**Background**

Integrators fit out visitor centres, trade fair stands and university laboratories with walking robots. Each needs a white, full-size humanoid robot that it can program for one site, or a variant of it. The robot steps, turns, gestures and shows objects to people behind a barrier.

**Goals**

- Stand 1.4 to 1.8 m tall, with human proportions and no cables outside.
- Step, stand briefly on one leg, and crouch with the knees bent by at least 100°.
- Carry 1.5 kg in each hand, with the grip at least 500 mm from the shoulder. One hand holds a round pointer, 28 mm thick, in line with the forearm. The other holds objects across the palm.
- See, hear and speak to visitors.
- Run for 1.2 h on its own 48 V supply at a mean draw of 450 W.
- After a stop or a power failure, legs, trunk and arms down to the elbows hold their pose.

**Constraints**

- Five robots a year.
- Mass at most 75 kg. It is lifted from above with a two-leg sling on M8 eyes.
- Indoor use, 10 to 35 °C, dry.
- Emergency stop to ISO 13850, from a 22 mm panel button on the robot and by radio.
- The integrator repairs it on site with hand tools, and can refinish the outside.
- Production cost at most EUR 100,000 per robot, with all tooling for a year's five robots included.
- The maker is a small robot builder with an assembly hall and a test stand. It can call on foundries, moulders, printing bureaux, sheet metal and welding shops, machine shops, gear cutters, circuit board assemblers, finishers and catalogue suppliers.

**Design reasoning**

## What one leg has to carry

I plan for a 60 kg robot. The piece-by-piece estimate is nearer 66 kg, so I check the joints at 69 kg, with both hands loaded. Limb masses are estimates.

| Axis | Worst case | Need, N m | Rated / peak |
|---|---|---|---|
| Hip roll | one leg: 540 N × 0.13 m | 70 | 67 / 120 |
| Knee | crouch at 100°, shank tilted 45° and thigh 55°: 29 kg × 9.81 × 0.31 m × sin 55° | 72 | 67 / 160 |
| Ankle pitch | weight on the toe edge: 677 N × 0.153 m | 104 | 40 / 105 |
| Ankle roll | weight on the outer edge: 677 N × 0.104 m | 70 | 40 / 70 |
| Shoulder | right arm level: 10.4 for the load, 16 for the arm | 26 | 31 / 45 |
| Right elbow | forearm level: 5.8 for the load, about 4 for the forearm and hand | 10 | 10 / 25 |

## Twenty-seven axes inside a human outline

Thigh and shank are 310 and 305 mm long, and the crown is at 1,600 mm. Each leg has six axes and each arm six; the waist has one and the neck two. The four fingers of a hand share one drive.

| Choice | Alternative | Why it loses |
|---|---|---|
| Leg motor beside its reducer, joined by a belt | Motor in line, outside the plate | Plate face at 58 mm plus 58 mm of motor, brake and encoder reaches 116 mm from the leg's middle. The robot's midline is at 102 |
| Hip roll overhung on one large bearing | A second bearing in front | At 65° of hip pitch the thigh's cover swings through its place |
| Hollow coaxial drives from shoulder to elbow | Bought geared servos | They peak at 8 N m; the shoulder needs 26 |
| Sintered covers | Moulded covers | 40 different shapes: at EUR 5,000 a mould, EUR 40,000 per robot in a year of five |

## Belts in the legs

Hip roll, hip pitch and knee each use a 400 W motor, a 36:24 belt stage and a 100:1 strain wave reducer. At 70% efficiency the knee's 160 N m asks 160 / (150 × 0.7) = 1.5 N m of the motor, which gives 1.95 for a second. The rated 67 N m asks 0.64 of 0.65. The belt pulls 160 / (100 × 0.7) / 0.0172 m = 133 N, and may pull 180. At 230°/s the motor turns at 5,750 rpm and its back-EMF takes 36 V of the 48.

The ankles use 200 W motors: 105 N m asks 1.0 N m of 1.2.

Thigh and shank are pairs of 8 mm plates, 100 mm apart inside. At each joint one plate carries the reducer, the other an idle bearing and the joint's encoder. The two thigh plates are alike, one turned end for end.

## A hip without a front bearing

The roll reducer's race sits 72 mm behind the hip's centre. On a 60 kg robot it sees √((130 + 470 × 0.072)² + 50²) = 171 N m of tilt, and 204 with a 2 g footfall. At 540 N the footfall gives 214. I choose an 80 mm race that bears 240. The hip yaw's race sees √(130² + 120²) = 177 N m and bears 187. Level forces at the hip act 126 mm below it, and 80 N uses up the rest: they must be worked out, and the drives' peaks capped to suit.

The fork above is a milled box, open below, with a 10 mm roof and 11 mm walls. A ribbed cheek closes its back. I estimate 0.3° of tilt at the pitch drive's peak; this is to be tested.

## Arms with the cable through the middle

Shoulders, upper arms, elbows, hip yaws and waist use one stack: reducer, frameless motor, brake, ring encoders and driver board. In the arms and the waist a tube with a 7 mm bore passes a 4.5 mm trunk, which therefore only twists there. Nuts at both ends of the rotor shaft let the stack come apart with keys.

Forearms, wrists and neck have bought servos, rated 4 N m, in the neck 3. The load takes 14.7 N × 0.167 m = 2.5 of the right wrist's; the hand is to be weighed.

Both hands use the same finger bracket, fingers and drive. On the left the knuckle axis lies across the palm. On the right it runs along the hand, so the pointer lies in line with the forearm. A red thumb screw sits on the right hand's flange.

## Stopping without a collapse

The button and the radio receiver each open both channels of a safety relay. If the power went at once, a stop in mid-step would lock the legs with one foot in the air. So an instant contact first has the motion computer halt arms, waist and neck and set both feet down, and two delayed ones then cut the contactor and the run lines; the delay, of up to 3 s, is to be tested. A guard relay cuts both without it, as the computer may be dead. The motor bridges then go off and spring-applied brakes close on 21 axes. A brake in a belt drive holds 1.3 × 150 = 195 N m at the joint, one in a coaxial stack 0.5 × 100 = 50.

## What five robots a year allow

| Pieces | Material | Process | What it asks of the shape |
|---|---|---|---|
| Leg frames, neck post | aluminium 7075-T6 | milled, trunnions turned; anodised | pockets open to a cutter, fits masked |
| Soles, pelvis, torso, arm, hand and head frames | aluminium 6061-T6 | milled, anodised or painted | mostly flat plates, dowels at the main butt joints |
| Motor housings, bells, caps | aluminium 6061-T6 | turned, drilled | pilot and bearing seats in one chucking |
| Shafts, toe pins | stainless steel 303 | turned, flats milled | clip grooves or threads on the drive shafts |
| Cable tubes | stainless steel 304 | drawn tube, ground outside | one end threaded, the other slotted |
| Shaft nuts, finger gears | brass C360 | turned; gears hobbed | key slots or flats; D bores |
| Electronics tray, stop plate | aluminium 5052-H32 | laser cut; tray bent, plate painted | one 2 mm channel, one flat 1 mm plate |
| Covers | PA12 | sintered, filled, painted | mostly 2.5 mm walls, pieces that fit the printer |
| Visor | PC | thermoformed | one milled tool |
| Sole pads | rubber | laser cut | 5 mm sheet |
| Drivers, power board | FR4 | etched, populated | screw holes near the edges |

The cost aim rules out moulds. It also keeps 7075 to the legs and the neck post, and repeats one drive stack eleven times.

## Power, heat and leads

The 48 V, 14 Ah battery sits low in the chest, and a frame round its top holds it in a fall. Each leg driver lies on a thermal pad that leads its heat into the frame. A 60 mm fan airs the chest. Stereo camera, microphones, loudspeaker and both computers are bought.

Leg trunks loop past the joints. Their 16 × 8 mm plugs measure 17.9 mm across the corners and pass the 19 mm grommets, so a leg's lead is changed without crimping.

## Building it and opening it again

1. Build the drive stacks and belt drives on their plates.
2. Press the idle bearings onto their trunnions on the bench, so their pressing force doesn't go through a reducer. The second plate then slides over them.
3. Close the thigh, build the foot and close the shank over its ankle, join the two at the knee, and bolt the leg to the hip fork under the pelvis.
4. Add torso base, battery, sides, top plate and electronics tray, then head and arms.
5. Plug in the trunks, test both stop channels and zero the joints.

For service most covers come off with screws. Hip and ankle shrouds, knee shells and the neck collar also need their joint opened, and the wrist covers are glued on. Stators, magnets and encoder rings are glued only to the piece they are replaced with.

## Against the brief

| Target | Verdict |
|---|---|
| Height 1.4 to 1.8 m | Met: 1,600 mm. The hips sit at 46% of it, a person's at about 53%; the buyer must say whether these proportions pass as human |
| No cables outside | Met: all are routed inside; to be tested at both ends of travel. In the right hand some 65 mm of the finger servo's lead would lie open, so the palm has a hood over it, 2 mm clear of the closed fingers. The lead's end can be seen only from within the open hand |
| Stepping, one leg | To be tested; hip roll passes its rating by 3 N m, so for seconds only. With the weight on the sole's edge ankle pitch comes within 2% of its peak and ankle roll has no reserve, so the step control must keep the weight at least 15 mm inside the edge: 677 N × 0.138 m = 93 N m of 105, and 677 N × 0.089 m = 60 of 70 |
| Knee 100° | Range met: 120°; with soles flat and trunk upright, ankle and hip allow 45 + 65 = 110°. At full load the knee passes its rating by 5 N m, so in a long crouch the control must set the knee brakes, which hold 195; this is to be tested |
| 1.5 kg per hand | To be tested: the right elbow and upper arm work at their ratings. If forearm and hand take more than 4.2 N m, the hand flange must be lightened |
| Grip 500 mm out | Met: 598 mm from the roll axis in the shorter, left arm |
| Pointer, objects across the palm | Met by the two knuckle directions; grip to be tested |
| See, hear, speak | Equipment fitted; to be tested on site |
| 1.2 h at 450 W | Capacity met: 672 Wh / 450 W = 1.5 h. Draw to be tested |
| Hold the pose | Met by brake torque in legs, waist and arms to the elbow: 195 N m against 104 in the belt drives, 50 against 26 in the arms; waist and hip yaws turn about upright axes |
| 75 kg, sling | 66 kg estimated; to be weighed. The two M8 eyes are 232 mm apart and the head is 220 mm wide, so a 300 mm spreader bar must come with the robot and hold the sling's legs clear of the head; it isn't in the model yet |
| Indoors, 10 to 35 °C | Open gaps suit dry rooms; heat to be tested |
| ISO 13850 | To be tested: the stop's function and its delay. Its performance level to ISO 13849-1 is to be worked out. The panel is white, so a yellow plate of 72 × 36 mm lies behind the red button |
| Hand tools, refinishing | Repair to be tested: fingers are glued to their shaft and changed as a unit, and the toe bearing needs a puller. Painted covers can be repainted |
| EUR 100,000 | Not costed: parts, work and tooling must be priced before release; shared drives and mould-free covers serve it |

Weak spots; on the first two I still need the buyer's answer:

- A power cut in mid-step locks the legs but can't keep the balance. The button and the radio stop leave time to set both feet down; the guard relay and a power failure leave none. The robot can then fall, so the manual must have the barrier keep visitors, and staff too while it steps, farther off than it reaches with an arm raised and the pointer in hand. For up to 3 s after the button or the radio stop the joints still have power, and only the motion computer keeps the arms still. I have to ask whether the barrier is enough for both.
- Neck, forearms, wrists and fingers have no brakes, so a hand may drop its load, which falls inside the barrier. If that isn't allowed, these servos need brakes.
- The ankle's bend ends at 45°, where the shin cover meets the foot's dome; the 100° crouch needs no more.
- The thigh cover passes the hip's rear cover by an estimated 0.5 mm with the leg fully back and fully rolled; to be checked with painted covers. Sintering tolerance and paint can use that up, so the cover's relief must be deepened or the hip's range cut.

The tests of the stop and its delay, its performance level, the pricing and the buyer's answers hold up the robot's release.

design.py (build123d, millimetres) builds the pieces and their assembly, and ends with product, the parts list, where each made piece names the folder of its shop programs. Its other words: bodies: what moves as one, the first standing still; joins: how the copies of a body hold; joints: a tree, each at 0 in the pose drawn; couples: gears, screws, belts and cables; cables: drawn only; order: each copy with the way it comes from, and how far; show: about six seconds of the product at work; yearly: how many are made in a year; spec: the ratings, loads, sizes and flows of such a product; drives: what moves each axis; tools: tool points with their payload; balances: it walks, flies, swims or balances. Part 1 of 5:

FILE: design.py
"""Full-size humanoid: 27 body axes and two finger drives. x is the robot's left, y its back, z up."""

import math
from bisect import bisect
from collections import defaultdict
from contextlib import contextmanager
from functools import cache
from itertools import accumulate
from typing import NamedTuple

from build123d import *


# ---------------------------------------------------------------- skeleton
LEG_X, HIP_Z, THIGH, SHANK = 102, 735, 310, 305
ANKLE_Z = HIP_Z - THIGH - SHANK
WAIST_Z, SHOULDER_Z, NECK_Z = 972, 1277, 1410
ROLL_X, ROLL_DROP = 255, 25  # the shoulder's roll axis lies outside and below its pitch axis
UPPER_ARM, FOREARM = 290, 228

# ---------------------------------------------------------------- skin
WALL, SEAM, CLEAR = 2.5, 0.5, 3  # a cover's wall, the gap between its halves, the gap to a cover that moves
# Sections are eight-sided: (front flat, side flat, rounding), as parts of width, depth and corner.
FACETED, FULL = (0.65, 0.58, 0.26), (0.56, 0.56, 0.45)
# Rows: height, half width, front, back
# Ends: length of the rounding, and what it takes off half the width and half the depth.
HEAD = dict(rows=[(1381, 66, -90, 62), (1393, 78, -101, 77), (1424, 95, -112, 96), (1468, 109, -117, 110), (1505, 110, -115, 114), (1600, 104, -106, 110)],
            form=(0.5, 0.5, 0.45), top=(64, 94, 97))
TORSO = dict(rows=[(971, 171, -118, 92), (992, 181, -126, 98), (1060, 183, -136, 102), (1140, 183, -141, 104), (1170, 181, -139, 104), (1204, 166, -134, 102),
                   (1283, 165, -115, 96), (1349, 162, -84, 80)], form=(0.64, 0.52, 0.16), top=(30, 44, 18))
BACKPACK = dict(rows=[(1000, 116, 40, 126), (1100, 122, 40, 134), (1220, 118, 40, 134), (1312, 104, 40, 120)], form=(0.8, 0.55, 0.3), bottom=(24, 14, 22), top=(30, 16, 24))
PELVIS = dict(rows=[(846, 152, -98, 84), (872, 161, -106, 91), (908, 170, -112, 95), (967, 174, -117, 92)], form=(0.68, 0.5, 0.36))
HIP_CUP = dict(rows=[(83, 54, -58, 60), (100, 57, -61, 62), (120, 58, -62, 62)], form=(0.7, 0.64, 0.45))
HIP_HOOD = dict(rows=[(-54, 54, 20, 138), (10, 54, 20, 138), (55, 48, 20, 138), (121.5, 48, 20, 138)], form=(0.88, 0.9, 0.45), bottom=(54, 45, 3))
THIGH_SKIN = dict(rows=[(-368, 79, -58, 58), (-257, 80, -66, 62), (-222, 84, -71, 68), (-120, 87, -76, 76), (-35, 86, -73, 72), (66, 85, -67, 67)],
                  form=FACETED, bottom=(58, 7, 52), top=(66, 18, 60))
SHANK_SKIN = dict(rows=[(-347, 77, -48, 48), (-250, 77, -56, 56), (-179, 76, -63, 66), (-112, 75, -64, 70), (-64, 78, -62, 62), (58, 78, -57, 57)],
                  form=(0.72, 0.58, 0.28), bottom=(42, 20, 42), top=(58, 2, 52))
FOOT = dict(rows=[(-114, 99, -160, 129, 12), (-68, 97, -157, 129, 12)], form=(0.76, 0.82, 0.45), top=(28, 32, 30))
TOE_DOME = dict(rows=[(-92, 68, -146, -52), (-66, 57, -135, -62), (-35, 47, -127, -72), (42, 41, -124, -80)], form=FULL, top=(42, 34, 6))
HEEL = dict(rows=[(-98, 43, 52, 122), (43, 43, 52, 122)], form=(0.88, 0.86, 0.45), top=(43, 36, 2))
HEEL_BUMP = dict(rows=[(-100, 39, 47, 124, -41), (-50, 38, 47.5, 123.5, -42), (-29, 38, 55, 123.5, -42)], form=(0.84, 0.84, 0.45), top=(36, 24, 3))
HEEL_NOSE = dict(rows=[(-99, 48, 39.5, 90, -24), (-53.5, 48, 39.5, 90, -24)], form=(0.9, 0.86, 0.45), top=(20, 17, 1))  # over the heel motor's encoder
SHOULDER_CAP = dict(rows=[(168, 72, -68, 68, 6), (200, 72, -65, 66, 6), (232, 71, -61, 57, 6), (265, 66, -56, 42, 6), (298, 56, -50, 16, 6)], form=(0.54, 0.54, 0.45))
SHOULDER_LOBE = dict(rows=[(166, 12, -38, 38, 64), (180, 12, -41, 34, 64), (205, 17, -48, 26, 67), (245, 17, -55, 8, 67), (285, 17, -55, 5, 67)], form=(0.6, 0.86, 0.45), top=(30, 3, 25))
SHOULDER_SKIN = dict(rows=[(-104, 50, -53, 49), (-80, 50, -55, 60), (-58, 48.5, -57, 60), (-30, 44, -59, 56), (42, 42, -59, 56)], form=(0.6, 0.6, 0.45), top=(42, 37, 12))
ARM_SKIN = dict(rows=[(-330, 54, -40, 41), (-280, 54, -39, 42), (-220, 54, -33, 46), (-195, 53, -37, 48), (-145, 52, -50, 49), (-105, 50, -53, 49)], form=FULL, bottom=(40, 2, 36))
FOREARM_SKIN = dict(rows=[(-191, 44, -43, 43), (-130, 49, -47, 45), (-60, 55, -50, 48), (44, 56, -45, 45)], form=(0.52, 0.52, 0.45), top=(44, 5, 38))
BULGE = dict(rows=[(-180, 33, -30, 30, 56), (-100, 38, -36, 36, 67), (-30, 42, -39, 39, 71), (41, 42, -38, 38, 71)], form=(0.74, 0.7, 0.4), bottom=(8, 7, 7), top=(20, 7, 18))

# ---------------------------------------------------------------- planes, named by the way they face
UP = Plane.XY  # points are (x, y)
OUTER, INNER = Plane.YZ, Plane(origin=(0, 0, 0), x_dir=(0, -1, 0), z_dir=(-1, 0, 0))  # (y, z) and (-y, z)
FRONT, REAR = Plane.XZ, Plane(origin=(0, 0, 0), x_dir=(-1, 0, 0), z_dir=(0, 1, 0))  # (x, z) and (-x, z)
FAR = 500  # longer than any piece

# ---------------------------------------------------------------- screws
THREADS = {2: (0.4, 2.4, 3.8), 2.5: (0.45, 2.9, 4.5), 2.9: (1.1, 3.4, 5.5), 3: (0.5, 3.4, 5.5), 4: (0.7, 4.5, 7), 5: (0.8, 5.5, 8.5), 6: (1, 6.6, 10), 8: (1.25, 9, 13)}  # pitch, clearance hole, head
# Socket screws are of class 12.9; all that run in metal are set with medium thread locker and tightened to torque.
TAPPING, TAPPING_PILOT = 2.9, 2.3
BOSS_D, BOSS_FLOOR = 10, 3  # a cover's screw boss, and the floor under its screw's head


class Screws(NamedTuple):
    """A set of screws: their heads bear on the plane, which faces the driver."""
    d: float
    length: float
    plane: Plane
    points: list

    def at(self, place):
        return self._replace(plane=Plane(place * self.plane.location))


class Dowels(NamedTuple):
    """The pins that locate a butt joint: they are pressed into the edge under the plane, and slide in the plate that lies on it."""
    d: float
    length: float
    plane: Plane
    points: list

    at = Screws.at

    @property
    def depth(self):
        return self.length / 2 + 1

    @property
    def seat(self):
        return self.d - TIGHT

    @property
    def hole(self):
        return self.d + SLIP


DOWEL, KNEE_DOWEL = (4, 12), (6, 16)


def box(u0, u1, v0, v1, r=0):
    return [(u0 + r, v0 + r, r), (u1 - r, v0 + r, r), (u1 - r, v1 - r, r), (u0 + r, v1 - r, r)]


def paired(right):
    """An outline from its right half, listed upward; a circle on the middle line at either end counts once."""
    left = [(-c[0], *c[1:]) for c in right[::-1]]
    return right + left[not left[0][0]:len(left) - (not left[-1][0])]


def polar(r, angle):
    return r * math.cos(math.radians(angle)), r * math.sin(math.radians(angle))


def ring(pcd, count, first=0):
    return [(pcd / 2 * math.cos(a), pcd / 2 * math.sin(a)) for a in (math.radians(first + 360 * k / count) for k in range(count))]


def grid(us, vs):
    return [(u, v) for u in us for v in vs]


def under(plane, depth=0):
    """The plane that lies so far under the given one and faces the other way."""
    return Plane(plane.origin - plane.z_dir * depth, x_dir=plane.x_dir, z_dir=-plane.z_dir)


def on(plane, u=0, v=0, w=0, turn=0):
    return Plane(plane.location * Pos(u, v, w) * Rot(0, 0, turn))


def cover_screws(face, points):
    return Screws(3, 8, face.offset(BOSS_FLOOR), points)


def both_sides(x, points):
    """Cover screws into the two sides of a frame, at points (y, z)."""
    return [cover_screws(OUTER.offset(x), points), cover_screws(INNER.offset(x), [(-y, z) for y, z in points])]


# ---------------------------------------------------------------- grommets
# Pushed into each metal hole that a cable passes: hole, length, bore, and a lip where there is room for one.
SMALL_HOLE, GROMMET_SQUEEZE = 7.5, 0.3
BELL_GROMMET, CAP_GROMMET, BONE_GROMMET = (4.5, 9, 2.8, 0), (SMALL_HOLE, 1.2, 5.5, 1), (10, 7, 6, 0)
NECK_GROMMET, YOKE_GROMMET, HAND_GROMMET = (SMALL_HOLE, 5, 6.2, 0), (SMALL_HOLE, 6, 6.2, 0), (SMALL_HOLE, 20.5, 5, 1)
OUTPUT_GROMMET, CHEEK_GROMMET, TRAY_GROMMET = (12, 7, 7.5, 1), (14, 8, 10, 1), (24, 3, 20, 1)
BASE_GROMMET, KNEE_GROMMET = (22, 9, 19, 1), (22, 12, 19, 1)  # a leg's trunk passes these with its XT60 plug on, which is 16 x 8

# ---------------------------------------------------------------- drives
# A drive's frame: z = 0 on the face of its link's plate, the reducer and its output toward +z.
class Reducer(NamedTuple):
    """A strain wave unit of 100:1: a high-torque cup set in a slim case without a mounting flange, with its crossed roller bearing."""
    size: int | str
    d: float
    length: float
    pilot: float
    teeth_d: float
    spline_w: float
    pcd: float
    bolt: float
    bolts: int
    seat: float  # where the heads of the case screws bear
    bolt_length: float
    out_d: float
    out_pcd: float
    out_bolt: float
    shaft: float
    grams: float
    step: float = 0  # how far the output flange's race stands out round its spigot

    @property
    def race_d(self):
        return self.out_d + 2 * self.step

    @property
    def hollow(self):
        return self.shaft > INPUT_BEARING[0]


SIZE_25 = Reducer(25, 87, 47, 68, 63.5, 12, 78, 4, 8, 38, 45, 60, 44, 6, 10, 1100)
SIZE_20 = Reducer(20, 72, 46, 56, 51, 12, 64, 4, 6, 38, 45, 48, 38, 5, 10, 700)
SIZE_17 = Reducer(17, 62, 33, 47, 43, 9, 56, 3, 6, 28, 40, 40, 30, 4, 14, 440)
SIZE_14 = Reducer(14, 55, 30, 40, 35.5, 9, 49, 3, 6, 23, 35, 36, 28, 3, 14, 320)
SIZE_20H = Reducer("20H", 90, 33, 70, 51, 9, 82, 4, 8, 26, 35, 68, 42, 5, 14, 810)  # hip yaw and waist: its 70 mm race bears 187 N m of tilt, and the hip's peaks give 177
# Hip roll: the leg is overhung on this unit. Its 80 mm race bears 240 N m of tilt; the hip's peaks give 171, and a footfall of 2 g with them 204.
SIZE_25H = SIZE_25._replace(size="25H", d=100, pcd=92, grams=1450, step=9)
RATIO, SPIGOT, FLANGE_T, RECESS = 100, 2, 14, 1  # the output flange's thickness, and the recess that centres a link on it
PLATE, ARM_PLATE, SLIP, TIGHT, GLUE, LEAD_IN = 8, 6, 0.03, 0.02, 0.04, 0.4
INPUT_BEARING, ROTOR_BEARING, IDLE_BEARING = (10, 22, 6, 13.8), (15, 24, 5, 17.9), (20, 32, 7, 23.8)  # 6900, 6802, 6804: bore, outside, width, inner ring
PILOT_BEARING, TUBE_BEARING = (8, 16, 5, 10.5), (10, 15, 3, 11.6)  # 688, 6700


def case_screws(r):
    return Screws(r.bolt, r.bolt_length, UP.offset(r.seat), ring(r.pcd, r.bolts, 22.5 if r.bolts == 8 else 0))


def output_screws(r, grip=PLATE - RECESS, length=16):
    return Screws(r.out_bolt, length, UP.offset(r.length + grip), ring(r.out_pcd, 6))


# Legs: a motor beside the reducer, and a 3GT belt of 9 behind the plate. The belt bears 180 N, and the knee's peak pulls 133.
class Motor(NamedTuple):
    name: str
    d: float
    length: float
    watts: int
    torque: float  # N m, continuous; three times that for a second
    grams: float


HIP_MOTOR, SHANK_MOTOR = Motor("Hip motor", 60, 38, 400, 0.65, 720), Motor("Shank motor", 52, 32, 200, 0.4, 500)
HEEL_MOTOR = SHANK_MOTOR._replace(name="Heel motor")
BRAKE_D, BRAKE_W, MOTOR_ENCODER_D, MOTOR_ENCODER_W, MOTOR_SHAFT, MOTOR_PILOT = 46, 12, 36, 8, 8, 20
MOTOR_SCREWS = Screws(4, 16, under(UP, PLATE), grid((-20, 20), (-10, 10)))
TENSION = 1.5  # the motor slides so far each way to tension its belt
BELT_PITCH, BELT_W, BELT_T, BIG_TEETH, SMALL_TEETH = 3, 9, 1.2, 36, 24
PULLEY_TOP, PULLEY_W, PULLEY_FLANGE = -PLATE - 0.6, 11, 0.8
LONG_BELT, HIP_BELT, SHANK_BELT, HEEL_BELT = 324, 255, 330, 270
CAP_T, CAP_D, CLIP_GROOVE, CLIP_PLAY = 2, 30, 8, 0.05
FLAT, SET_SCREW = 0.5, (3, 6)  # the depth of a shaft's flat; pulleys, wave generators, brake hubs, gears and fingers sit on it with a D bore
BEARING_Z, PILOT_Z = 1 - PLATE, SIZE_25.length - FLANGE_T  # the input shaft runs in the plate and in the output flange, with the wave generator between
CLIP_Z, CAM_CLIP_Z = PULLEY_TOP - PULLEY_W + PULLEY_FLANGE - 1, SIZE_25.spline_w + 5  # a clip behind the pulley, and one that takes the wave generator's thrust, 130 N at most
PULLEY_SCREW_Z, CAM_SCREW_Z, CAM_HUB = PULLEY_TOP - PULLEY_W / 2, CAM_CLIP_Z - 3, 3  # the set screws on the input shaft's flats; the wall of the wave generator's hub


def span(belt):
    """The distance between the pulleys of a belt of that length."""
    free = belt - BELT_PITCH * (BIG_TEETH + SMALL_TEETH) / 2
    return round((free + math.sqrt(free**2 - 2 * (BELT_PITCH * (BIG_TEETH - SMALL_TEETH) / math.pi) ** 2)) / 4, 1)


def tip_radius(teeth):
    return round(teeth * BELT_PITCH / math.tau - 0.38, 2)


FORK, WEB = 50, 4  # the plates of thigh and shank stand so far from the leg's middle; half a cross piece's web
TRUNNION_FLANGE, TRUNNION_PILOT = 5, 12
IDLE_SEAT = IDLE_BEARING[1] + TIGHT  # an idle bearing is pressed onto its trunnion, and slides into its plate
ENCODER_D, ENCODER_W, ENCODER_EAR, ENCODER_PILOT = 34, 7, 3, (29, 0.7)
MAGNET, MAGNET_SEAT = (6, 4), (6.05, 1.5)
ROLL_SCALE, RIDE_HEIGHT, HEAD_FOOT = (64, 72, SIZE_25H.length, SIZE_25H.length + 4), 0.3, 4  # hip roll: the scale's bore, outside and faces; its read head's gap and foot
READ_HEAD_SCREWS = Screws(SIZE_25H.bolt, 50, UP.offset(SIZE_25H.seat + HEAD_FOOT), case_screws(SIZE_25H).points[1:3])
ENCODER_SCREWS = Screws(3, 10, UP.offset(ENCODER_EAR), [(-21, 0), (21, 0)])
BOARD_T, LEG_BOARD, LEG_BOARD_POCKET, LEG_BOARD_LAND = 1.6, (58, 64), 3.5, 5
THERMAL_PAD, THERMAL_PAD_V = (40, 15, 4), 9  # under a leg driver's bridge, it leads the heat into the plate: its free size, and where it begins
# A plug: its place on the board, and the height at which its lead ends in it when mated.
XT60_H, XT30_H, MICRO_FIT_H, LUG_H, JST_H = 24, 18, 16, 12, 9.5
LEG_PLUGS = dict(bus_a=(-10, -26.5, XT60_H), bus_b=(10, -26.5, XT60_H), link_a=(-24.5, -19, JST_H), link_b=(24.5, -19, JST_H), motor=(0, 27.5, XT30_H), brake=(16, 28, JST_H),
                 motor_encoder=(24.5, 3.6, JST_H), joint_encoder=(24.5, -8.7, JST_H), spur=(-25, -8.5, JST_H))
LEG_BOARD_SCREWS = Screws(3, 8, UP.offset(BOARD_T), grid((-25, 25), (-28, 28)))


def pitch_screws(r):
    return output_screws(r, FORK + WEB + TRUNNION_FLANGE - r.length, 20)


# Waist, hip yaw and arms: a frameless motor in line with the reducer, stacked behind the plate.
MODULE_D, MODULE_PCD, BELL_SPIGOT = 62, 56, 50
STATOR = {17: (50, 30), 14: (42, 25)}  # outside, bore
FRONT_BEARING_Z, FLOOR_Z, STATOR_Z, HOUSING_END = -8.5, -9, (-27, -11), -30
REAR_BEARING_Z, BELL_END, BRAKE_END, ENCODER_END, STACK_END, BOARD_Z = -34, -36, -45, -50.3, -51.5, -55
BRAKE_SPIGOT, STACK_PILOT, WAVE_WASHER = 48, 1, (19.5, 23.5, 1.3)  # bell, brake and encoder cap centre each other; the washer is 2.7 high when free
ROTOR_SEAT, SHAFT_BORE, SHAFT_ENDS, BRAKE_HUB = 17.6, 11, (-47.5, 10), (BRAKE_END + 2.5, REAR_BEARING_Z - 1)
# A nut at each end of the rotor shaft clamps the wave generator and the brake's hub; the cable tube is screwed into the output. So a module comes apart with keys alone.
FINE_PITCH, RUN_OUT = 1, 1.5
SEAL_NUT_D, SEAL_NUT_FLATS, SEAL_NUT_Z = 21, (19, 4), (6, 13.3)  # flats: across, and how far down
SCALE_NUT_D, SCALE_SEAT, SCALE_W, KEY_SLOT = 18, 17, 2, (2, 1)  # a tubular key's two lugs go into the slot: width, depth
ROTOR_THREADS = [(SHAFT_ENDS[0], BRAKE_HUB[0] + RUN_OUT), (SHAFT_ENDS[1], SEAL_NUT_Z[0] - RUN_OUT)]
# Two lip seals keep the gear's grease from motor, brake and encoders: one in the housing's nose on the shaft, one in the front nut on the tube.
SHAFT_SEAL, TUBE_SEAL, NOSE_D, NOSE_END, LIP_SQUEEZE = (15, 21, 3), (10, 17, 3), 25, 0.5, 0.2  # shaft, seat, width
ROTOR_FLATS = [(SHAFT_ENDS[0], BRAKE_HUB[1] - 0.5), (1.5, SHAFT_ENDS[1])]
TUBE, TUBE_ENDS, SCALE_D, CAP_HUB = (10, 1.5), (-54, 27), 24, 19
TUBE_SOCKET = (TUBE_ENDS[1] - 5, TUBE_ENDS[1])
TUBE_THREAD = (TUBE_ENDS[1], TUBE_SOCKET[0] - RUN_OUT)
MODULE_PLUGS = dict(bus_a=(-8, 30, 6), bus_b=(8, 30, 6), motor=(25, -2, JST_H), encoder=(-26.5, 0, JST_H), brake=(-9, -26, JST_H), spur=(10, -24.5, JST_H))
BUS_SOCKET, BUS_PEG, BUS_PLUG = 23.5, (3, 25.24), 8  # the trunk's two Micro-Fit sockets lie flat, and open over the board's edge; a plug stands so far out
STACK_SCREWS = Screws(3, 30, under(UP, -STACK_END), ring(MODULE_PCD, 3, 90))
DRIVER_SCREWS = Screws(3, 10, under(UP, BOARD_T - BOARD_Z), ring(MODULE_PCD, 3, 270))
HOUSING_SCREWS = Screws(3, 8, UP.offset(-3.2), case_screws(SIZE_17).points)  # under a size 20H unit the motor has screws of its own

# Forearm, wrist and neck: a bought geared servo; z = 0 on its front face.
SERVO_D, SERVO_LENGTH, SERVO_OUT_D, SERVO_OUT, SERVO_BORE, SERVO_PLATE = 44, 40, 24, 7, 7, 3
SERVO_SCREWS = Screws(2.5, 8, UP.offset(SERVO_PLATE), ring(38, 4, 45))
HORN_GRIP = 3
HORN_SCREWS = Screws(3, 8, UP.offset(SERVO_OUT + HORN_GRIP), ring(16, 4, 45))

# ---------------------------------------------------------------- leg
FORK_TOP, FORK_BACK, FORK_FRONT, FORK_HALF = 118, 110, 38, 44  # hip fork: its top, the cheek's face, its front, half its width
FORK_ROOF, FORK_WALL, FORK_CORNER = 10, 11, 8.5
CHEEK_RIB = (27, 9)  # a rib on each side of the belt carries the walls on down behind the reducer: its inside, and its height
FORK_KEEL = [(-FORK_FRONT, 97), (-28, 97), (0, 91), (30, 66, -25), (80, 48, 8), (FORK_BACK, 40)]  # the walls' lower edge: over the rolling shroud, then down behind the thigh to the reducer
FORK_WINDOW = box(-27, 27, 42, FAR, FORK_CORNER)  # for the roll motor, its leads, and the leg's trunk with its plug on
YAW_DRIVE = under(UP, -(FORK_TOP - RECESS + SIZE_20H.length))
ROLL_DRIVE = FRONT.offset(-FORK_BACK)
HIP_DRIVE = Plane(origin=(FORK, 0, 0), x_dir=(0, 1, 0), z_dir=(-1, 0, 0))
HALF_TURN = Pos(0, 0, -THIGH) * Rot(0, 180, 0)  # the thigh's second plate is the first, end for end
KNEE_DRIVE = Plane(Pos(0, 0, THIGH) * HALF_TURN * HIP_DRIVE.location)
ANKLE_DRIVE, SHANK_MOTOR_TURN = INNER.offset(-FORK), -4.5
HEEL_BACK, HEEL_MOTOR_TURN, HEEL_TENON = 96, 148, 3  # the ankle base is let into the heel cheek, and takes the roll torque by form
HEEL_DRIVE = FRONT.offset(-HEEL_BACK)
FORK_SCREWS = Screws(5, 30, REAR.offset(FORK_BACK + PLATE + CHEEK_RIB[1]), grid((FORK_WALL / 2 - FORK_HALF, FORK_HALF - FORK_WALL / 2), (47, 61, 97, 111)))
FORK_DOWELS = Dowels(*DOWEL, REAR.offset(FORK_BACK), [(u, 79) for u, _ in FORK_SCREWS.points[::4]])
HOOD_SCREWS = cover_screws(FORK_SCREWS.plane, grid((-35, 35), (32,)))
CUP_SCREWS = cover_screws(FRONT.offset(FORK_FRONT), grid((-14, 14), (FORK_TOP - 5,)))
CROSS_R = {25: 34, 20: 28}
SHROUD_X, TONGUE_X, SLOT_X = (33, 46), 30, 49  # a shroud's cheeks run in the slots beside the tongue
HIP_SHROUD_SCREWS = cover_screws(UP.offset(CROSS_R[25]), [(-0.5, 0), (-0.5, 24)])
ANKLE_SHROUD_SCREWS = cover_screws(UP.offset(CROSS_R[20]), [(0, 0), (0, 20)])
KNEE_SHELL_SCREWS = cover_screws(REAR.offset(CROSS_R[25]), [(-0.5, 6), (-0.5, 22)])
PLATE_R, PLATE_FACE = 46, FORK + PLATE
THIGH_WEB_Y, THIGH_WEB_Z, BRIDGE_Y = (-45, -37), (-242, -68), 30
WEB_SCREWS = Screws(4, 16, OUTER.offset(PLATE_FACE), grid((-41,), (-232, -THIGH / 2, -78)))
WEB_DOWELS = Dowels(*DOWEL, OUTER.offset(FORK), grid((sum(THIGH_WEB_Y) / 2,), (92 - THIGH, -92)))
BRIDGE_SCREWS = Screws(4, 16, OUTER.offset(PLATE_FACE), [(-18, 0), (18, 0)])
THIGH_BRIDGE, SHANK_BRIDGE = Pos(0, 0, -THIGH / 2), Pos(0, 0, -150)
THIGH_BOARD, SHANK_BOARD = on(INNER.offset(-FORK), 7.5, 118.5 - THIGH), on(OUTER.offset(-FORK), 0, -112, turn=180)
THIGH_FRONT_SCREWS, THIGH_REAR_SCREWS = both_sides(PLATE_FACE, grid((-38,), (-248, -62))), both_sides(PLATE_FACE, grid((34,), (-185, -125)))
KNEE_COVER_SCREWS = both_sides(PLATE_FACE, [(-36, 30 - THIGH), (0, -40 - THIGH)])
KNEE_SEAM, KNEE_R, KNEE_X, KNEE_RANGE = 53 - THIGH, 58, 47, 120
KNEE_LIP_END = -31  # the lip inside the thigh's lower edge ends square, ahead of the knee's barrel
HIP_SLOT, HIP_TONGUE_R, HIP_TONGUE_TIP, HIP_SCOOP = -27, 59, 125, ((32, -104), (112, -172.5))
# The slot's rear rim stands back from the roll reducer's screws, and from the hip hood with the leg swung back and rolled
HOOD_RELIEF_R, HOOD_RELIEF_X = FORK_BACK - SIZE_25H.seat - SIZE_25H.bolt - CLEAR, 68
HOOD_RELIEF = [(45, -68, 9), (100, -114, 9), (100, 70, 9), (23, 66, 3), (0, 0, -HOOD_RELIEF_R)]
TONGUE_CORNER, TONGUE_LIP = 8, (11, 0.8)  # the tongues' round corners; height and depth of the curved ledge under the thigh's tongue
CONNECTOR_Z, CONNECTOR_Y, KNEE_WAY = (-78, -66), (-40, 28), (18, -6)
CONNECTOR_SCREWS = Screws(6, 20, OUTER.offset(PLATE_FACE), grid((-32, -6, 20), (-72,)))
CONNECTOR_DOWELS = [Dowels(*KNEE_DOWEL, face.offset(FORK), grid((-19 * way, 7 * way), (sum(CONNECTOR_Z) / 2,))) for face, way in ((OUTER, 1), (INNER, -1))]
SHANK_TOP, ANKLE_R = -64, 38.5
SHANK_FRONT_SCREWS, SHANK_REAR_SCREWS = both_sides(PLATE_FACE, [(-35, -108), (-29, -252)]), both_sides(PLATE_FACE, [(35, -128), (29, -252)])
ANKLE_SLOT, ANKLE_TONGUE_TIP, ANKLE_SCOOP = 126 - SHANK, (-40, 29 - SHANK), ((4, 84 - SHANK), (88, 204 - SHANK))
TONGUE_HOLLOW, TONGUE_ROOT = (-43, 88 - SHANK, 15), (-50.5, ANKLE_SLOT + 1.5, 12)  # the hollow takes the toe dome when the ankle is bent 45 degrees
TOE_PAD, TOE_CHEEK_Y, TOE_PIN, TOE_PIN_Y = (-100, -84, 10), -103, (10, 20), 90  # the cross piece's front pad: front, back, half width
PAD_T, SOLE_T, SENSOR_D, SENSOR_H, ANKLE_BASE_T = 5, 8, 80, 25, 10
PAD_HOLE = 10  # a key reaches the sensor's screws through the pad
SOLE_Z = PAD_T - ANKLE_Z
SENSOR_Z = SOLE_Z + SOLE_T
BASE_Z = SENSOR_Z + SENSOR_H
SOLE = box(-80, 104, -153, 122, 36)
SOLE_SCREWS = Screws(5, 10, under(UP, -SOLE_Z - 5.2), ring(64, 4, 45))
SENSOR_SCREWS = Screws(5, 12, UP.offset(BASE_Z + ANKLE_BASE_T - 5.2), ring(64, 4, 45))
HEEL_SCREWS = Screws(5, 16, REAR.offset(HEEL_BACK + PLATE), grid((-11, 0, 11), (BASE_Z + ANKLE_BASE_T / 2,)))
TOE_SCREWS = Screws(5, 20, FRONT.offset(PLATE - TOE_CHEEK_Y), grid((-12, 12), (BASE_Z + ANKLE_BASE_T / 2,)))
TOE_DOWELS = Dowels(*DOWEL, FRONT.offset(-TOE_CHEEK_Y), grid((-4.5, 4.5), (BASE_Z + ANKLE_BASE_T / 2,)))
DOME_SCREWS = cover_screws(FRONT.offset(PLATE - TOE_CHEEK_Y), grid((-9, 9), (27,)) + grid((-11, 11), (-48,)))
HEEL_COVER_SCREWS = cover_screws(REAR.offset(HEEL_BACK + PLATE), grid((-6, 6), (33,)))
HEEL_WAY = box(-20, 20, -57, -44, 4)  # the trunk swings in this slot of the heel cover
SOLE_BOARD = on(UP, 72, -10, SENSOR_Z, turn=180)

# ---------------------------------------------------------------- pelvis and torso, in the robot's own coordinates
WAIST_DRIVE = UP.offset(WAIST_Z + RECESS - SIZE_20H.length)
HIP_DECK = HIP_Z + YAW_DRIVE.origin.Z
PELVIS_HALF, PELVIS_Y, PELVIS_BOTTOM, PELVIS_RIB, WAIST_BAY, WAIST_DECK = 147, 45, 866, 11, 59, 10
PELVIS_LUG, PELVIS_SKIRT = (105, 129, -54, -47), 68  # the lugs for the front cover; half the width of the skirt behind the drivers
PELVIS_LEDGE = (158, 896)  # under this height the cover's sides step in to this half width
PELVIS_BOARDS = [on(REAR.offset(PELVIS_Y), -side * 35, 903, turn=180) for side in (1, -1)]
PELVIS_FRONT_SCREWS = cover_screws(FRONT.offset(-PELVIS_LUG[2]), grid((-117, 117), (873,)))
PELVIS_REAR_SCREWS = cover_screws(REAR.offset(PELVIS_Y), grid((-141, 141), (910, 932)))
PELVIS_HOLE = 3.6  # ISO 273 coarse: the sintered covers' screws stand far apart
HIP_OPENING, HIP_OPENING_LAND = 148, (135, 146)  # where it runs out through the front corner, the edge is cut back to a land, at this x below and above
LEG_WAYS, WAIST_OPENING = grid((16, -16), (56,)), 136  # the legs' trunks pass behind the waist's reducer
SIDE_X, TOP_Z = 131, 1310  # the side plates' inner faces, and the top plate's underside
SHOULDER_DRIVE = on(OUTER.offset(SIDE_X + ARM_PLATE), 0, SHOULDER_Z)
BASE_Y, BASE_EAR, TOP_Y = (-88, 66), (30, 73), 44  # the base has an ear behind, round the legs' grommets: half width, back
BASE_SCREWS = Screws(4, 16, SHOULDER_DRIVE, grid((-58, -20, 20, 58), (WAIST_Z + PLATE / 2 - SHOULDER_Z,)))
BASE_DOWELS = Dowels(*DOWEL, SHOULDER_DRIVE.offset(-ARM_PLATE), grid((-39, 39), (WAIST_Z + PLATE / 2 - SHOULDER_Z,)))
TOP_SCREWS = Screws(4, 16, SHOULDER_DRIVE, grid((-37, -10, 10, 37), (TOP_Z + PLATE / 2 - SHOULDER_Z,)))
TORSO_SCREWS = cover_screws(SHOULDER_DRIVE, grid((-48, 48), (-262, -118)))
TRAY_T, TRAY_BEND, TRAY_Y, TRAY_Z, TRAY_LEG = 2, 2, 42, (1000, 1236), 24
TRAY_SCREWS = Screws(3, 10, SHOULDER_DRIVE, grid((TRAY_Y - 14,), (-240, -62)))
CLINCH_NUT = (4.2, 0.9, 6.3, 1.5)  # M3: shank and its depth, body and its height
TRAY_FACE = REAR.offset(TRAY_Y)
TRAY_WAYS = grid((-108, 108), (1030, 1094))
COMPUTER, COMPUTER_Z = (104, 104, 36), 1178
COMPUTER_SEATS = [on(TRAY_FACE, u, COMPUTER_Z) for u in (-58, 58)]
COMPUTER_SCREWS = Screws(3, 8, under(UP, TRAY_T), grid((-42, 42), (-42, 42)))
POWER_BOARD, STANDOFF = (170, 96), (4.2, 10)
POWER_SEAT = on(TRAY_FACE, 0, 1062, STANDOFF[1] - TRAY_T)
POWER_PLUGS = dict(plus=(-74, 2, LUG_H), minus=(-46, -20, LUG_H), rail=(-16, 0, LUG_H), left_arm=(-66, -35, MICRO_FIT_H), left_leg=(-16, -34, XT60_H), right_leg=(16, -34, XT60_H),
                   pelvis=(46, -35, MICRO_FIT_H), right_arm=(66, -35, MICRO_FIT_H), left_link=(-31, -36, JST_H), right_link=(31, -36, JST_H), neck=(76, 30, JST_H), dump=(77, 8, XT30_H),
                   charge=(-76, 17, MICRO_FIT_H), key=(-72, 30, MICRO_FIT_H), stop=(-54, 39, MICRO_FIT_H), vision=(20, 39, MICRO_FIT_H), motion=(-36, 39, MICRO_FIT_H), fan=(-12, 40, JST_H),
                   coil=(60, 41, JST_H), can=(40, 41, JST_H), safety=(6, 29.5, JST_H), radio=(-23.5, 40, JST_H), heat=(77, -6, JST_H))
POWER_SCREWS = Screws(3, 8, UP.offset(BOARD_T), grid((-80, 0, 80), (-43, 43)))
STOP_UNIT, STOP_UNIT_SCREWS = (56, 72, 22), Screws(3, 8, under(UP, TRAY_T), [(-20, -28), (20, 28)])  # the safety relay and the radio stop's receiver, on the tray's front
STOP_UNIT_SEATS = {name: on(FRONT.offset(TRAY_T - TRAY_Y), x, 1094) for name, x in (("Safety relay", -42), ("Radio stop", 42))}
BATTERY, BATTERY_FOOT = (212, 64, 176), 4
BATTERY_SEAT = on(UP, 0, -58, WAIST_Z + PLATE)
BATTERY_SCREWS = Screws(5, 12, UP.offset(BATTERY_FOOT), grid((-116, 116), (-24, 2)))
BRACE_Z, BRACE_RIM, BRACE_PLAY = 1130, 8, 0.3  # a frame round the battery's top holds it in a fall
BRACE_SCREWS = Screws(4, 16, SHOULDER_DRIVE, grid((-58, -42), (BRACE_Z + PLATE / 2 - SHOULDER_Z,)))
IMU_SEAT, IMU_SCREWS = on(UP, -66, 12, WAIST_Z + PLATE), Screws(3, 10, UP.offset(3), [(-24, 0), (24, 0)])
CONTACTOR, CONTACTOR_STUDS, CONTACTOR_SEAT = (38, 36, 44), [(-9, 0), (9, 0)], on(UP, 60, 4, WAIST_Z + PLATE, turn=90)
CONTACTOR_SCREWS = Screws(4, 10, UP.offset(3), [(0, -23), (0, 23)])
RESISTOR, RESISTOR_SEAT = (29, 50, 15), on(UP, 104, 5, WAIST_Z + PLATE)
RESISTOR_SCREWS = Screws(3, 8, UP.offset(2), [(-10.7, -19.8), (10.7, 19.8)])
EYES, EYE_SHANK = grid((-116, 116), (-23,)), 13  # M8 lifting eyes, DIN 580
PORT_Z, PORT_D, TEARDROP_R, TEARDROP_TOP = 1137, 50, 33, 1203
BIB, BIB_RISE, BIB_BLEND, BIB_TOP, THROAT_R = [(0, 1134, 44), (68, 1400)], 5, 4, 1340, 480
MICROPHONES = grid((-45, -15, 15, 45), (1283,))
MIC_RECESS, MIC_RECESS_DEPTH = box(-56, 56, 1272, 1296, 9), 1.5
MIC_FACE, SPEAKER_FACE = REAR.offset(-106), REAR.offset(-134)
MIC_SCREWS = Screws(TAPPING, 9.5, MIC_FACE.offset(3), grid((-58, 58), (1283,)))
PANEL_Y, PANEL_T, BUTTON_D = 132, 3, 22  # the back's switch panel; 22 mm push button standard, IEC 60947-5-1
STOP_SEAT, MAIN_SEAT, CHARGE_SEAT = (on(REAR.offset(PANEL_Y), u, 1256) for u in (0, -52, 52))
STOP_PLATE_T = 1  # the yellow plate behind the stop button is let into the white panel, and lies flush
FAN, FAN_SEAT = (60, 15), on(FRONT.offset(-124), 0, 1170)
FAN_SCREWS = Screws(TAPPING, 9.5, UP.offset(3), grid((-25, 25), (-25, 25)))

# ---------------------------------------------------------------- neck and head
NECK_DRIVE = UP.offset(TOP_Z + PLATE - SERVO_PLATE)
NOD_DRIVE = on(OUTER.offset(SERVO_LENGTH / 2), 0, NECK_Z)
POST_FOOT = 5
POST_SCREWS = Screws(3, 10, NECK_DRIVE.offset(SERVO_OUT + POST_FOOT), HORN_SCREWS.points)
COLLAR_D, COLLAR_TOP = 86, 1375
COLLAR_SCREWS = cover_screws(UP.offset(TOP_Z + PLATE), grid((-43, 43), (-25, 25)))
DECK_Z, DECK_T, DECK_BACK = 1436, 6, 70
DECK_SCREWS = Screws(3, 12, UP.offset(DECK_Z + DECK_T), grid((SERVO_LENGTH / 2,), (-20, 20)))
HELMET_SCREWS = cover_screws(REAR.offset(DECK_BACK), grid((-34, 34), (DECK_Z + DECK_T / 2,)))
CHIN_SCREWS = Screws(TAPPING, 13, UP.offset(DECK_Z + DECK_T), grid((-56, 56), (-62,)))
CAMERA, CAMERA_SEAT = (90, 26, 62), on(UP, 0, -72, DECK_Z + DECK_T)
CAMERA_SCREWS = Screws(3, 12, under(UP, DECK_T), [(-22, 0), (22, 0)])
VISOR_BOND = 0.1  # the adhesive between visor and chin; the helmet comes off alone
VISOR_FRAME = Plane(Pos(0, -40, 1456) * Rot(108, 0, 0))  # on the visor's lower rear corners: y up its rear edge, z forward along its lower edge

# ---------------------------------------------------------------- left arm
FLANGE_X = SHOULDER_DRIVE.origin.X + SIZE_17.length - RECESS
CHEEK_Y = 59  # the roll drive stands so far back that its leads can turn under the sleeve
SWING_DRIVE = REAR.offset(CHEEK_Y + RECESS - SIZE_17.length)  # shoulder roll
FLANGE_FRAME = Plane(origin=(SHOULDER_DRIVE.origin.X, 0, 0), x_dir=(0, 0, 1), z_dir=(1, 0, 0))
CHEEK_SCREWS = Screws(4, 16, REAR.offset(CHEEK_Y + PLATE), grid((-FLANGE_X - PLATE / 2,), (-28, -18, 18, 28)))
CHEEK_DOWELS = Dowels(*DOWEL, REAR.offset(CHEEK_Y), grid((-FLANGE_X - PLATE / 2,), (-10, 10)))
CAP_SCREWS = cover_screws(REAR.offset(CHEEK_Y + PLATE), [(-196, -22), (-222, -36)])
CAP_EDGE_Y, CAP_LAND_X = SWING_DRIVE.origin.Y + SIZE_17.seat + SIZE_17.bolt + CLEAR, 289  # the rear cap stands clear of the roll reducer's screws and the sleeve, and ends in a land
CAP_BEVEL = (70, 17)  # beyond this radius its inner rim leans out by this angle, and passes the chest's flare
CAP_FRONT_SCREWS = Screws(TAPPING, 13, FRONT.offset(4), grid((194,), (-50, 50)))
TWIST_DRIVE = under(UP, 132)  # upper arm; the trunk has its loops between this driver and the roll motor
RIB_X, RIB_Y, RIB_TOP, RIB_STEP = (33, 41), 15, -18, -50  # the ribs run up beside the roll motor, and are deeper above the step
RING_SCREWS = Screws(4, 16, TWIST_DRIVE, grid((-37, 37), (-9, 9)))
RING_DOWELS = Dowels(*DOWEL, TWIST_DRIVE.offset(-ARM_PLATE), [(side * sum(RIB_X) / 2, 0) for side in (-1, 1)])
SLEEVE_FRONT_SCREWS, SLEEVE_REAR_SCREWS = both_sides(RIB_X[1], [(-8, -76)]), both_sides(RIB_X[1], [(8, -76)])
ELBOW_X = 33
ELBOW_DRIVE = INNER.offset(-ELBOW_X)
BONE_FRAME = Plane(origin=(0, 0, 0), x_dir=(0, -1, 0), z_dir=(0, 0, 1))  # turns the arm's coordinates a quarter, so that left and right share a piece
BONE_HALF, BONE_FLANGE, BONE_DEPTH = 25, 6.5, 14  # the bone's H section: half its width, a flange's thickness, half a flange's width
FOREARM_RIB = (4, -168, -33, 16)  # half width, ends, height
ARM_FRONT_SCREWS, ARM_REAR_SCREWS = ([cover_screws(OUTER.offset(BONE_DEPTH), [(y, -248)]), cover_screws(INNER.offset(BONE_DEPTH), [(-y, -188)])]
                                     for y in (BONE_FLANGE / 2 - BONE_HALF, BONE_HALF - BONE_FLANGE / 2))
FOREARM_SEAM = 22
ELBOW_SCOOP, SCOOP_R = Plane(Pos(0, -18, -55) * Rot(127, 0, 0)), 60
FOREARM_OUTER_SCREWS = cover_screws(OUTER.offset(ELBOW_X + ARM_PLATE), [(-11, -134), (11, -72)])
FOREARM_INNER_SCREWS = cover_screws(INNER.offset(-ELBOW_X), [(-11, -134), (11, -72)])
YOKE_TOP, YOKE_T, YOKE_Y, YOKE_HALF = 34, 6, (27, 31), 27
WRIST_PLATE = paired([(44, -19, -4), (52, -40, 4), (68, -36, 8), (64, YOKE_TOP - 12, 12)])
ROTATE_DRIVE = under(UP, FOREARM - YOKE_TOP - SERVO_OUT)  # forearm
BRACKET_COLLAR = 7  # the forearm servo's bracket is so much thicker round the servo and out to its screws
BRACKET_SCREWS = Screws(3, 16, ROTATE_DRIVE.offset(SERVO_PLATE), grid((ELBOW_X + ARM_PLATE / 2,), (-8, 0, 8)))
WRIST_DRIVE = REAR.offset(YOKE_Y[0] - SERVO_OUT)
PALM_END, PALM_FRONT, PALM_BACK = -81, -25, WRIST_DRIVE.origin.Y + 5
PALM = paired([(39, PALM_END + 8, 8), (39, -21, 8), (0, 0, 25.5)])
PALM_SCREWS = Screws(TAPPING, 9.5, REAR.offset(PALM_BACK - 2.5), grid((-39, 39), (-26,)))
HAND_SCREWS = Screws(3, 8, REAR.offset(PALM_BACK - 2), grid((-16, 16), (-62, -74)))

# A finger unit's frame: z on the knuckles' axis, its servo toward +y, the fingers closed toward +x.
GEAR_MODULE, GEAR_TEETH, GEAR_W = 1, 26, 5
GEAR_SPAN = GEAR_MODULE * GEAR_TEETH
KNUCKLE_D, KNUCKLE_END_D, FINGER_PITCH, FINGER_W, FINGER_R, FINGERS = 6, 4, 15, 12.5, 6.5, 4
LUG_Z, SPINE_X, KNUCKLE_PLAY = (30, 35), (-20, -15), 0.05
BROACH_HOLE, BROACHED = 4.8, 0.1  # a broached bore's play is filled with retaining compound
FINGER = [(0, 0), (40, -14), (49, 12)]  # knuckle, middle joint and tip; the middle joint is fixed, and the four fingers move as one
FINGER_DRIVE, FINGER_SERVO = on(UP, 0, GEAR_SPAN, LUG_Z[0]), (28, 34)
FINGER_SERVO_SCREWS = Screws(2, 6, UP.offset(SERVO_PLATE), ring(20, 3, 90))
GEAR_Z = LUG_Z[1] + 0.5
SPINE_POINTS, SPINE_FROM = grid((-16, 16), (19, 31)), 10
LEFT_UNIT = Plane(origin=(0, 0, -93), x_dir=(0, -1, 0), z_dir=(-1, 0, 0))
HAND_FLANGE_D, HAND_FLANGE_END, PALM_FLOOR = 66, -102, 6
RIGHT_UNIT = Plane(origin=(14, 36, -167), x_dir=(0, -1, 0), z_dir=(0, 0, -1))
RIGHT_PALM_SCREWS = Screws(3, 12, under(UP, PALM_FLOOR - HAND_FLANGE_END), [(-20, -14), (20, -14), (20, 14)])
HAND_CABLE = (SMALL_HOLE, [(-24, 4)])
KNOB, KNOB_NECK, KNOB_SCREW = (24, 13), (8, 12), Screws(4, 8, REAR.offset(HAND_FLANGE_D / 2 - RECESS), [(0, HAND_FLANGE_END + 7)])  # the red thumb screw on the right hand's flange
SPINE_SCREWS = Screws(3, 10, Plane(origin=(SPINE_X[0] - 5, 0, 0), x_dir=(0, 0, 1), z_dir=(-1, 0, 0)), SPINE_POINTS)
BATON, BATON_AT = (28, 205), (27.4, 13.3)
GEAR_TOP, GUARD_R, GUARD_T = GEAR_Z + GEAR_W, (14.6, 15.8), 1.5
KNUCKLE_FLATS = [(-LUG_Z[0], LUG_Z[0]), (LUG_Z[1], GEAR_TOP)]
GUARD_SCREWS = cover_screws(UP.offset(LUG_Z[1]), [(-13, GEAR_SPAN / 2)])


# ================================================================ sculpted bodies
def section(z, half, front, back, middle, form):
    flat, side, soft = form
    depth, y = (back - front) / 2, (front + back) / 2
    quarter = [(half, side * depth), (flat * half, depth)]
    half_way = quarter + [(-u, v) for u, v in quarter[::-1]]
    corners = [Vector(middle + u, y + v, z) for u, v in half_way + [(-u, -v) for u, v in half_way]]
    reach = soft * (corners[1] - corners[0]).length
    toward = lambda a, b: a + (b - a).normalized() * min(reach, 0.45 * (b - a).length)
    edges = []
    for before, corner, after in zip(corners[-1:] + corners, corners, corners[1:] + corners):
        edges += [Edge.make_bezier(toward(corner, before), corner, toward(corner, after)), Edge.make_line(toward(corner, after), toward(after, corner))]
    return Wire(edges)


def between(rows, z):
    """The row at height z, on curves that pass through the given rows and never overshoot them."""
    rates = [[(v - u) / (b[0] - a[0]) for u, v in zip(a, b)] for a, b in zip(rows, rows[1:])]
    slopes = [rates[0], *([2 * p * q / (p + q) if p * q > 0 else 0 for p, q in zip(a, b)] for a, b in zip(rates, rates[1:])), rates[-1]]
    k = min(max(sum(r[0] <= z for r in rows) - 1, 0), len(rows) - 2)
    h = rows[k + 1][0] - rows[k][0]
    t = (z - rows[k][0]) / h
    return [(1 + 2 * t) * (1 - t) ** 2 * a + t * (1 - t) ** 2 * h * p + t * t * (3 - 2 * t) * b + t * t * (t - 1) * h * q
            for a, b, p, q in zip(rows[k], rows[k + 1], slopes[k], slopes[k + 1])]


def body(rows, form, bottom=None, top=None, wall=0.0, open_ends="", at=UP):
    """A smooth solid through the rows; with a wall, the room inside it, which runs out past its open ends."""
    rows = [(*r, 0)[:5] for r in rows]
    low = rows[0][0] + (-1 if "bottom" in open_ends else wall)
    high = rows[-1][0] - (-1 if "top" in open_ends else wall)

    def row(z, less_x=0.0, less_y=0.0):
        _, half, front, back, middle = between(rows, z)
        thick = [wall * math.hypot(1, v - u) for u, v in zip(between(rows, z - 0.5), between(rows, z + 0.5))]
        return z, half - thick[1] - less_x, front + thick[2] + less_y, back - thick[3] - less_y, middle

    def rounding(z, way, end):
        length, less_x, less_y = (max(v - wall, min(v, 1)) for v in end)
        turns = [math.radians(a) for a in range(82, -1, -2)]
        return [row(z + way * length * (1 - math.sin(t) / math.sin(turns[0])), less_x * (1 - math.cos(t)), less_y * (1 - math.cos(t))) for t in turns]

    first = rounding(low, 1, bottom) if bottom else [row(low)]
    last = rounding(high, -1, top)[::-1] if top else [row(high)]
    fine = first + [row(first[-1][0] + (last[0][0] - first[-1][0]) * k / 200) for k in range(1, 200)] + last
    run = [0, *accumulate(math.dist(a[:4], b[:4]) for a, b in zip(fine, fine[1:]))]
    count = min(max(round(run[-1] / 9), 8), 40)
    sections = []
    for along in (run[-1] * k / count for k in range(count + 1)):  # even steps: a loft through uneven ones bulges
        k = min(bisect(run, along), len(fine) - 1)
        t = (along - run[k - 1]) / (run[k] - run[k - 1])
        sections.append(at * section(*(a + (b - a) * t for a, b in zip(fine[k - 1], fine[k])), form))
    return Solid.make_loft(sections)

# ================================================================ sketches and features
def contour(circles, plane=UP):
    """The outline that runs anticlockwise round circles (u, v, r); r is negative in a hollow corner, and left off at a sharp one."""
    circles = [(*c, 0)[:3] for c in circles]
    pairs = list(zip(circles, circles[1:] + circles))
    headings = [math.atan2(b[1] - a[1], b[0] - a[0]) - math.asin(max(-1, min(1, (b[2] - a[2]) / math.dist(a[:2], b[:2])))) for a, b in pairs]
    spot = lambda c, heading: plane.from_local_coords((c[0] + c[2] * math.sin(heading), c[1] - c[2] * math.cos(heading)))
    edges = []
    for (a, b), came, goes in zip(pairs, headings[-1:] + headings, headings):
        sweep = (goes - came) % math.tau if a[2] > 0 else -((came - goes) % math.tau)
        if (spot(a, came) - spot(a, goes)).length > 1e-4:
            edges.append(Edge.make_three_point_arc(spot(a, came), spot(a, came + sweep / 2), spot(a, goes)))
        if (spot(a, goes) - spot(b, goes)).length > 1e-4:
            edges.append(Edge.make_line(spot(a, goes), spot(b, goes)))
    return Face(Wire(edges))


def prism(circles, plane, w0, w1):
    return Solid.extrude(contour(circles, plane.offset(w0)), plane.z_dir * (w1 - w0))


def rod(d, plane, w0, w1, at=(0, 0)):
    return Solid.make_cylinder(d / 2, abs(w1 - w0), on(plane, *at, min(w0, w1)))


def rods(d, plane, w0, w1, points):
    return [rod(d, plane, w0, w1, p) for p in points]


def pad(circles, plane, w0, w1, mode=Mode.ADD):
    extrude(contour(circles, plane.offset(w0)), amount=w1 - w0, dir=plane.z_dir, mode=mode)


def pocket(circles, plane, w0, w1):
    pad(circles, plane, w0, w1, Mode.SUBTRACT)


def turn(profile):
    """Revolves the half section (r, z) about z."""
    revolve(Face(Wire.make_polygon([(r, 0, z) for r, z in profile])), Axis.Z)


def cut(*tools):
    add(list(tools), mode=Mode.SUBTRACT)


def keep(tool):
    add(tool, mode=Mode.INTERSECT)


def bore(d, plane, w0, w1, points=((0, 0),)):
    cut(*rods(d, plane, w0, w1, points))


def flat(d, z0, z1):
    pocket(box(-d, d, d / 2 - FLAT, d), UP, z0, z1)


def d_bore(d, play, z0, z1):
    """The bore of a hub for a shaft with a flat."""
    cut(rod(d + play, UP, z0, z1) & space(y=(-d, (d + play) / 2 - FLAT)))


def passages(screws, sunk=0):
    """Clearance holes, with counterbores where the heads are sunk."""
    _, hole, head = THREADS[screws.d]
    return rods(hole, screws.plane, -screws.length - 1, 0.5, screws.points) + (rods(head + 1, screws.plane, 0, sunk, screws.points) if sunk else [])


def drill(screws, sunk=0):
    cut(*passages(screws, sunk))


def tap(screws, through=0):
    """Tapped holes that go 1 past the screws' tips, on a core hole 3 pitches deeper; or right through, so far past the tips."""
    pitch, depth = THREADS[screws.d][0], screws.length + (through or 1)
    bore(screws.d, screws.plane, -depth, 0, screws.points)
    if not through:
        bore(screws.d - pitch, screws.plane, -depth - 3 * pitch, 0, screws.points)


def dowel_seats(dowels):
    bore(dowels.seat, dowels.plane, -dowels.depth - 2, 0, dowels.points)


def dowel_holes(dowels):
    bore(dowels.hole, dowels.plane, 0, PLATE, dowels.points)


def threads(screws, start):
    """The tapped holes of a bought part, as the product lists them; they start so far under the heads."""
    spot = lambda p, w: [round(v, 3) for v in screws.plane.from_local_coords((*p, w))]
    return [{"male": False, "d": screws.d, "pitch": THREADS[screws.d][0], "from": spot(p, -start), "to": spot(p, -screws.length - 1)} for p in screws.points]


def bosses(*sets, reach=120):
    return [b for s in sets for b in rods(BOSS_D, s.plane, -BOSS_FLOOR, reach, s.points)]


def wells(*sets, reach=130):
    return [w for s in sets for w in passages(s, reach)]


def pilots(screws):
    return rods(TAPPING_PILOT, screws.plane, -screws.length - 2, 0, screws.points)


def space(x=(-FAR, FAR), y=(-FAR, FAR), z=(-FAR, 4 * FAR)):
    return Solid.make_box(x[1] - x[0], y[1] - y[0], z[1] - z[0], Plane(origin=(x[0], y[0], z[0])))


FORE, AFT = (-FAR, -SEAM / 2), (SEAM / 2, FAR)


def less(solid, *tools):
    for tool in tools:
        solid = solid.cut(*tool) if isinstance(tool, list) else solid.cut(tool)
    return solid


def part_of(shell, where):
    """The part of a shell that lies in a space: a cover half."""
    with BuildPart() as cover:
        add(shell)
        keep(where)
    return cover.part


def mirrored(piece):
    with BuildPart() as twin:
        add(mirror(piece, about=Plane.YZ, mode=Mode.PRIVATE))
    return twin.part


# ================================================================ standard parts
@cache
def make_screw(d, length):
    head = THREADS[d][2]
    with BuildPart() as screw:
        turn([(0, -length), (0.38 * d, -length), (d / 2, 0.12 * d - length), (d / 2, 0), (head / 2, 0), (head / 2, d), (0, d)])
        pocket([polar(0.48 * d, 60 * k) for k in range(6)], UP, 0.45 * d, d)
    return screw.part


@cache
def make_tapping_screw(length):
    head = THREADS[TAPPING][2]
    with BuildPart() as screw:
        turn([(0, -length), (0.3, -length), (TAPPING / 2, 2.3 - length), (TAPPING / 2, 0), (head / 2, 0), (head / 2, 1.4), (1.8, 2.4), (0, 2.4)])
    return screw.part


@cache
def make_ring(inside, outside, z0, z1):
    with BuildPart() as part:
        turn([(inside / 2, z0), (outside / 2, z0), (outside / 2, z1), (inside / 2, z1)])
    return part.part


def ball_row(bearing, gap):
    """The balls are left out, or drawn as a ridge on the inner ring where they carry a spring's preload"""
    _, outside, width, land = bearing
    r = land / 2 + gap
    balls = [(r, width / 4), (r + (outside - land) / 4, width / 2), (r, 3 * width / 4)] if bearing == ROTOR_BEARING else []
    return [(r, 0), *balls, (r, width)]


@cache
def make_inner_ring(bearing):
    with BuildPart() as inner:
        turn([(bearing[0] / 2, 0), *ball_row(bearing, 0), (bearing[0] / 2, bearing[2])])
    return inner.part


@cache
def make_outer_ring(bearing):
    with BuildPart() as outer:
        turn([(bearing[1] / 2, 0), (bearing[1] / 2, bearing[2]), *ball_row(bearing, 0.1)[::-1]])
    return outer.part


@cache
def make_grommet(hole, length, inside, lip):
    """Its lip lies on z = 0, and its sleeve points to -z."""
    r = (hole + GROMMET_SQUEEZE) / 2
    rim = [(r + 1.5, 0), (r + 1.5, lip), (inside / 2, lip)] if lip else [(inside / 2, 0)]
    with BuildPart() as sleeve:
        turn([(inside / 2, -length), (r - 0.3, -length), (r, 0.5 - length), (r, 0), *rim])
    return sleeve.part


@cache
def make_clip():
    with BuildPart() as clip:
        add(rod(16, UP, 0, 1))
        bore(CLIP_GROOVE, UP, 0, 1)
        pocket(box(-3.3, 3.3, 0, 9), UP, 0, 1)
    return clip.part


# ================================================================ strain wave units (bought)
def race(r, gap):
    """The vee in which the crossed rollers run."""
    return [(r.race_d / 2 + gap, r.length - 11), (r.race_d / 2 + gap + 2, r.length - 9), (r.race_d / 2 + gap, r.length - 7)]


@cache
def make_circular_spline(r):
    pilot = (r.pilot - SLIP) / 2
    with BuildPart() as spline:
        turn([(r.teeth_d / 2, -SPIGOT), (pilot - LEAD_IN, -SPIGOT), (pilot, LEAD_IN - SPIGOT), (pilot, 0), (r.d / 2, 0), (r.d / 2, r.spline_w), (r.teeth_d / 2, r.spline_w)])
        bore(r.pilot - 6, UP, -SPIGOT, 0)
        drill(case_screws(r))
    return spline.part


def nose_radius(r):
    return r.pcd / 2 - THREADS[r.bolt][2] / 2 - 0.3


@cache
def make_output_bearing(r):
    step, lip, front, back = nose_radius(r), r.race_d / 2 + 2.2, r.length - 2, r.length - FLANGE_T + (-0.5 if r.race_d > r.teeth_d + 2 else 0.5)
    with BuildPart() as outer:
        turn([(r.teeth_d / 2 + 1, r.spline_w), (r.d / 2, r.spline_w), (r.d / 2, r.seat), (step, r.seat), (step, front), (lip, front), (lip, front - 2.5),
              (r.race_d / 2 + 0.1, front - 2.5), *race(r, 0.1)[::-1], (r.race_d / 2 + 0.1, back), (r.teeth_d / 2 + 1, back)])
        drill(case_screws(r))
    return outer.part


def make_output_seal(r):
    return make_ring(r.race_d, r.race_d + 4.4, r.length - 4.5, r.length - 2)


def flange_holes(r):
    return output_screws(r, 0, 10)


@cache
def make_output_flange(r):
    """In a leg the input shaft's pilot bearing floats in its bore; in a module the cable tube is screwed into it, up to a shoulder."""
    hole, edge, rim = TUBE[0] / 2 - TUBE[1], (r.out_d - SLIP) / 2, (r.race_d - SLIP) / 2
    shoulder = [(rim, r.length - 2), (edge, r.length - 2)] if r.step else []
    with BuildPart() as flange:
        turn([(hole, r.length - FLANGE_T), (rim, r.length - FLANGE_T), *race(r, -SLIP / 2), *shoulder, (edge, r.length - LEAD_IN), (edge - LEAD_IN, r.length), (hole, r.length)])
        if r.hollow:
            bore(TUBE[0] + SLIP, UP, 0, TUBE_SOCKET[0])
            bore(TUBE[0], UP, *TUBE_SOCKET)
        else:
            bore(PILOT_BEARING[1] + TIGHT, UP, 0, r.length)
        tap(flange_holes(r), through=1)
    return flange.part


@cache
def make_flexspline(r):
    """Its floor passes over the pilot bearing when the unit is drawn off."""
    outside, floor, hole = r.teeth_d / 2 - 0.1, r.length - FLANGE_T, PILOT_BEARING[1] / 2 + 0.5
    with BuildPart() as cup:
        turn([(outside - 0.8, 0.5), (outside, 0.5), (outside, floor), (hole, floor), (hole, floor - 2), (outside - 0.8, floor - 2)])
    return cup.part
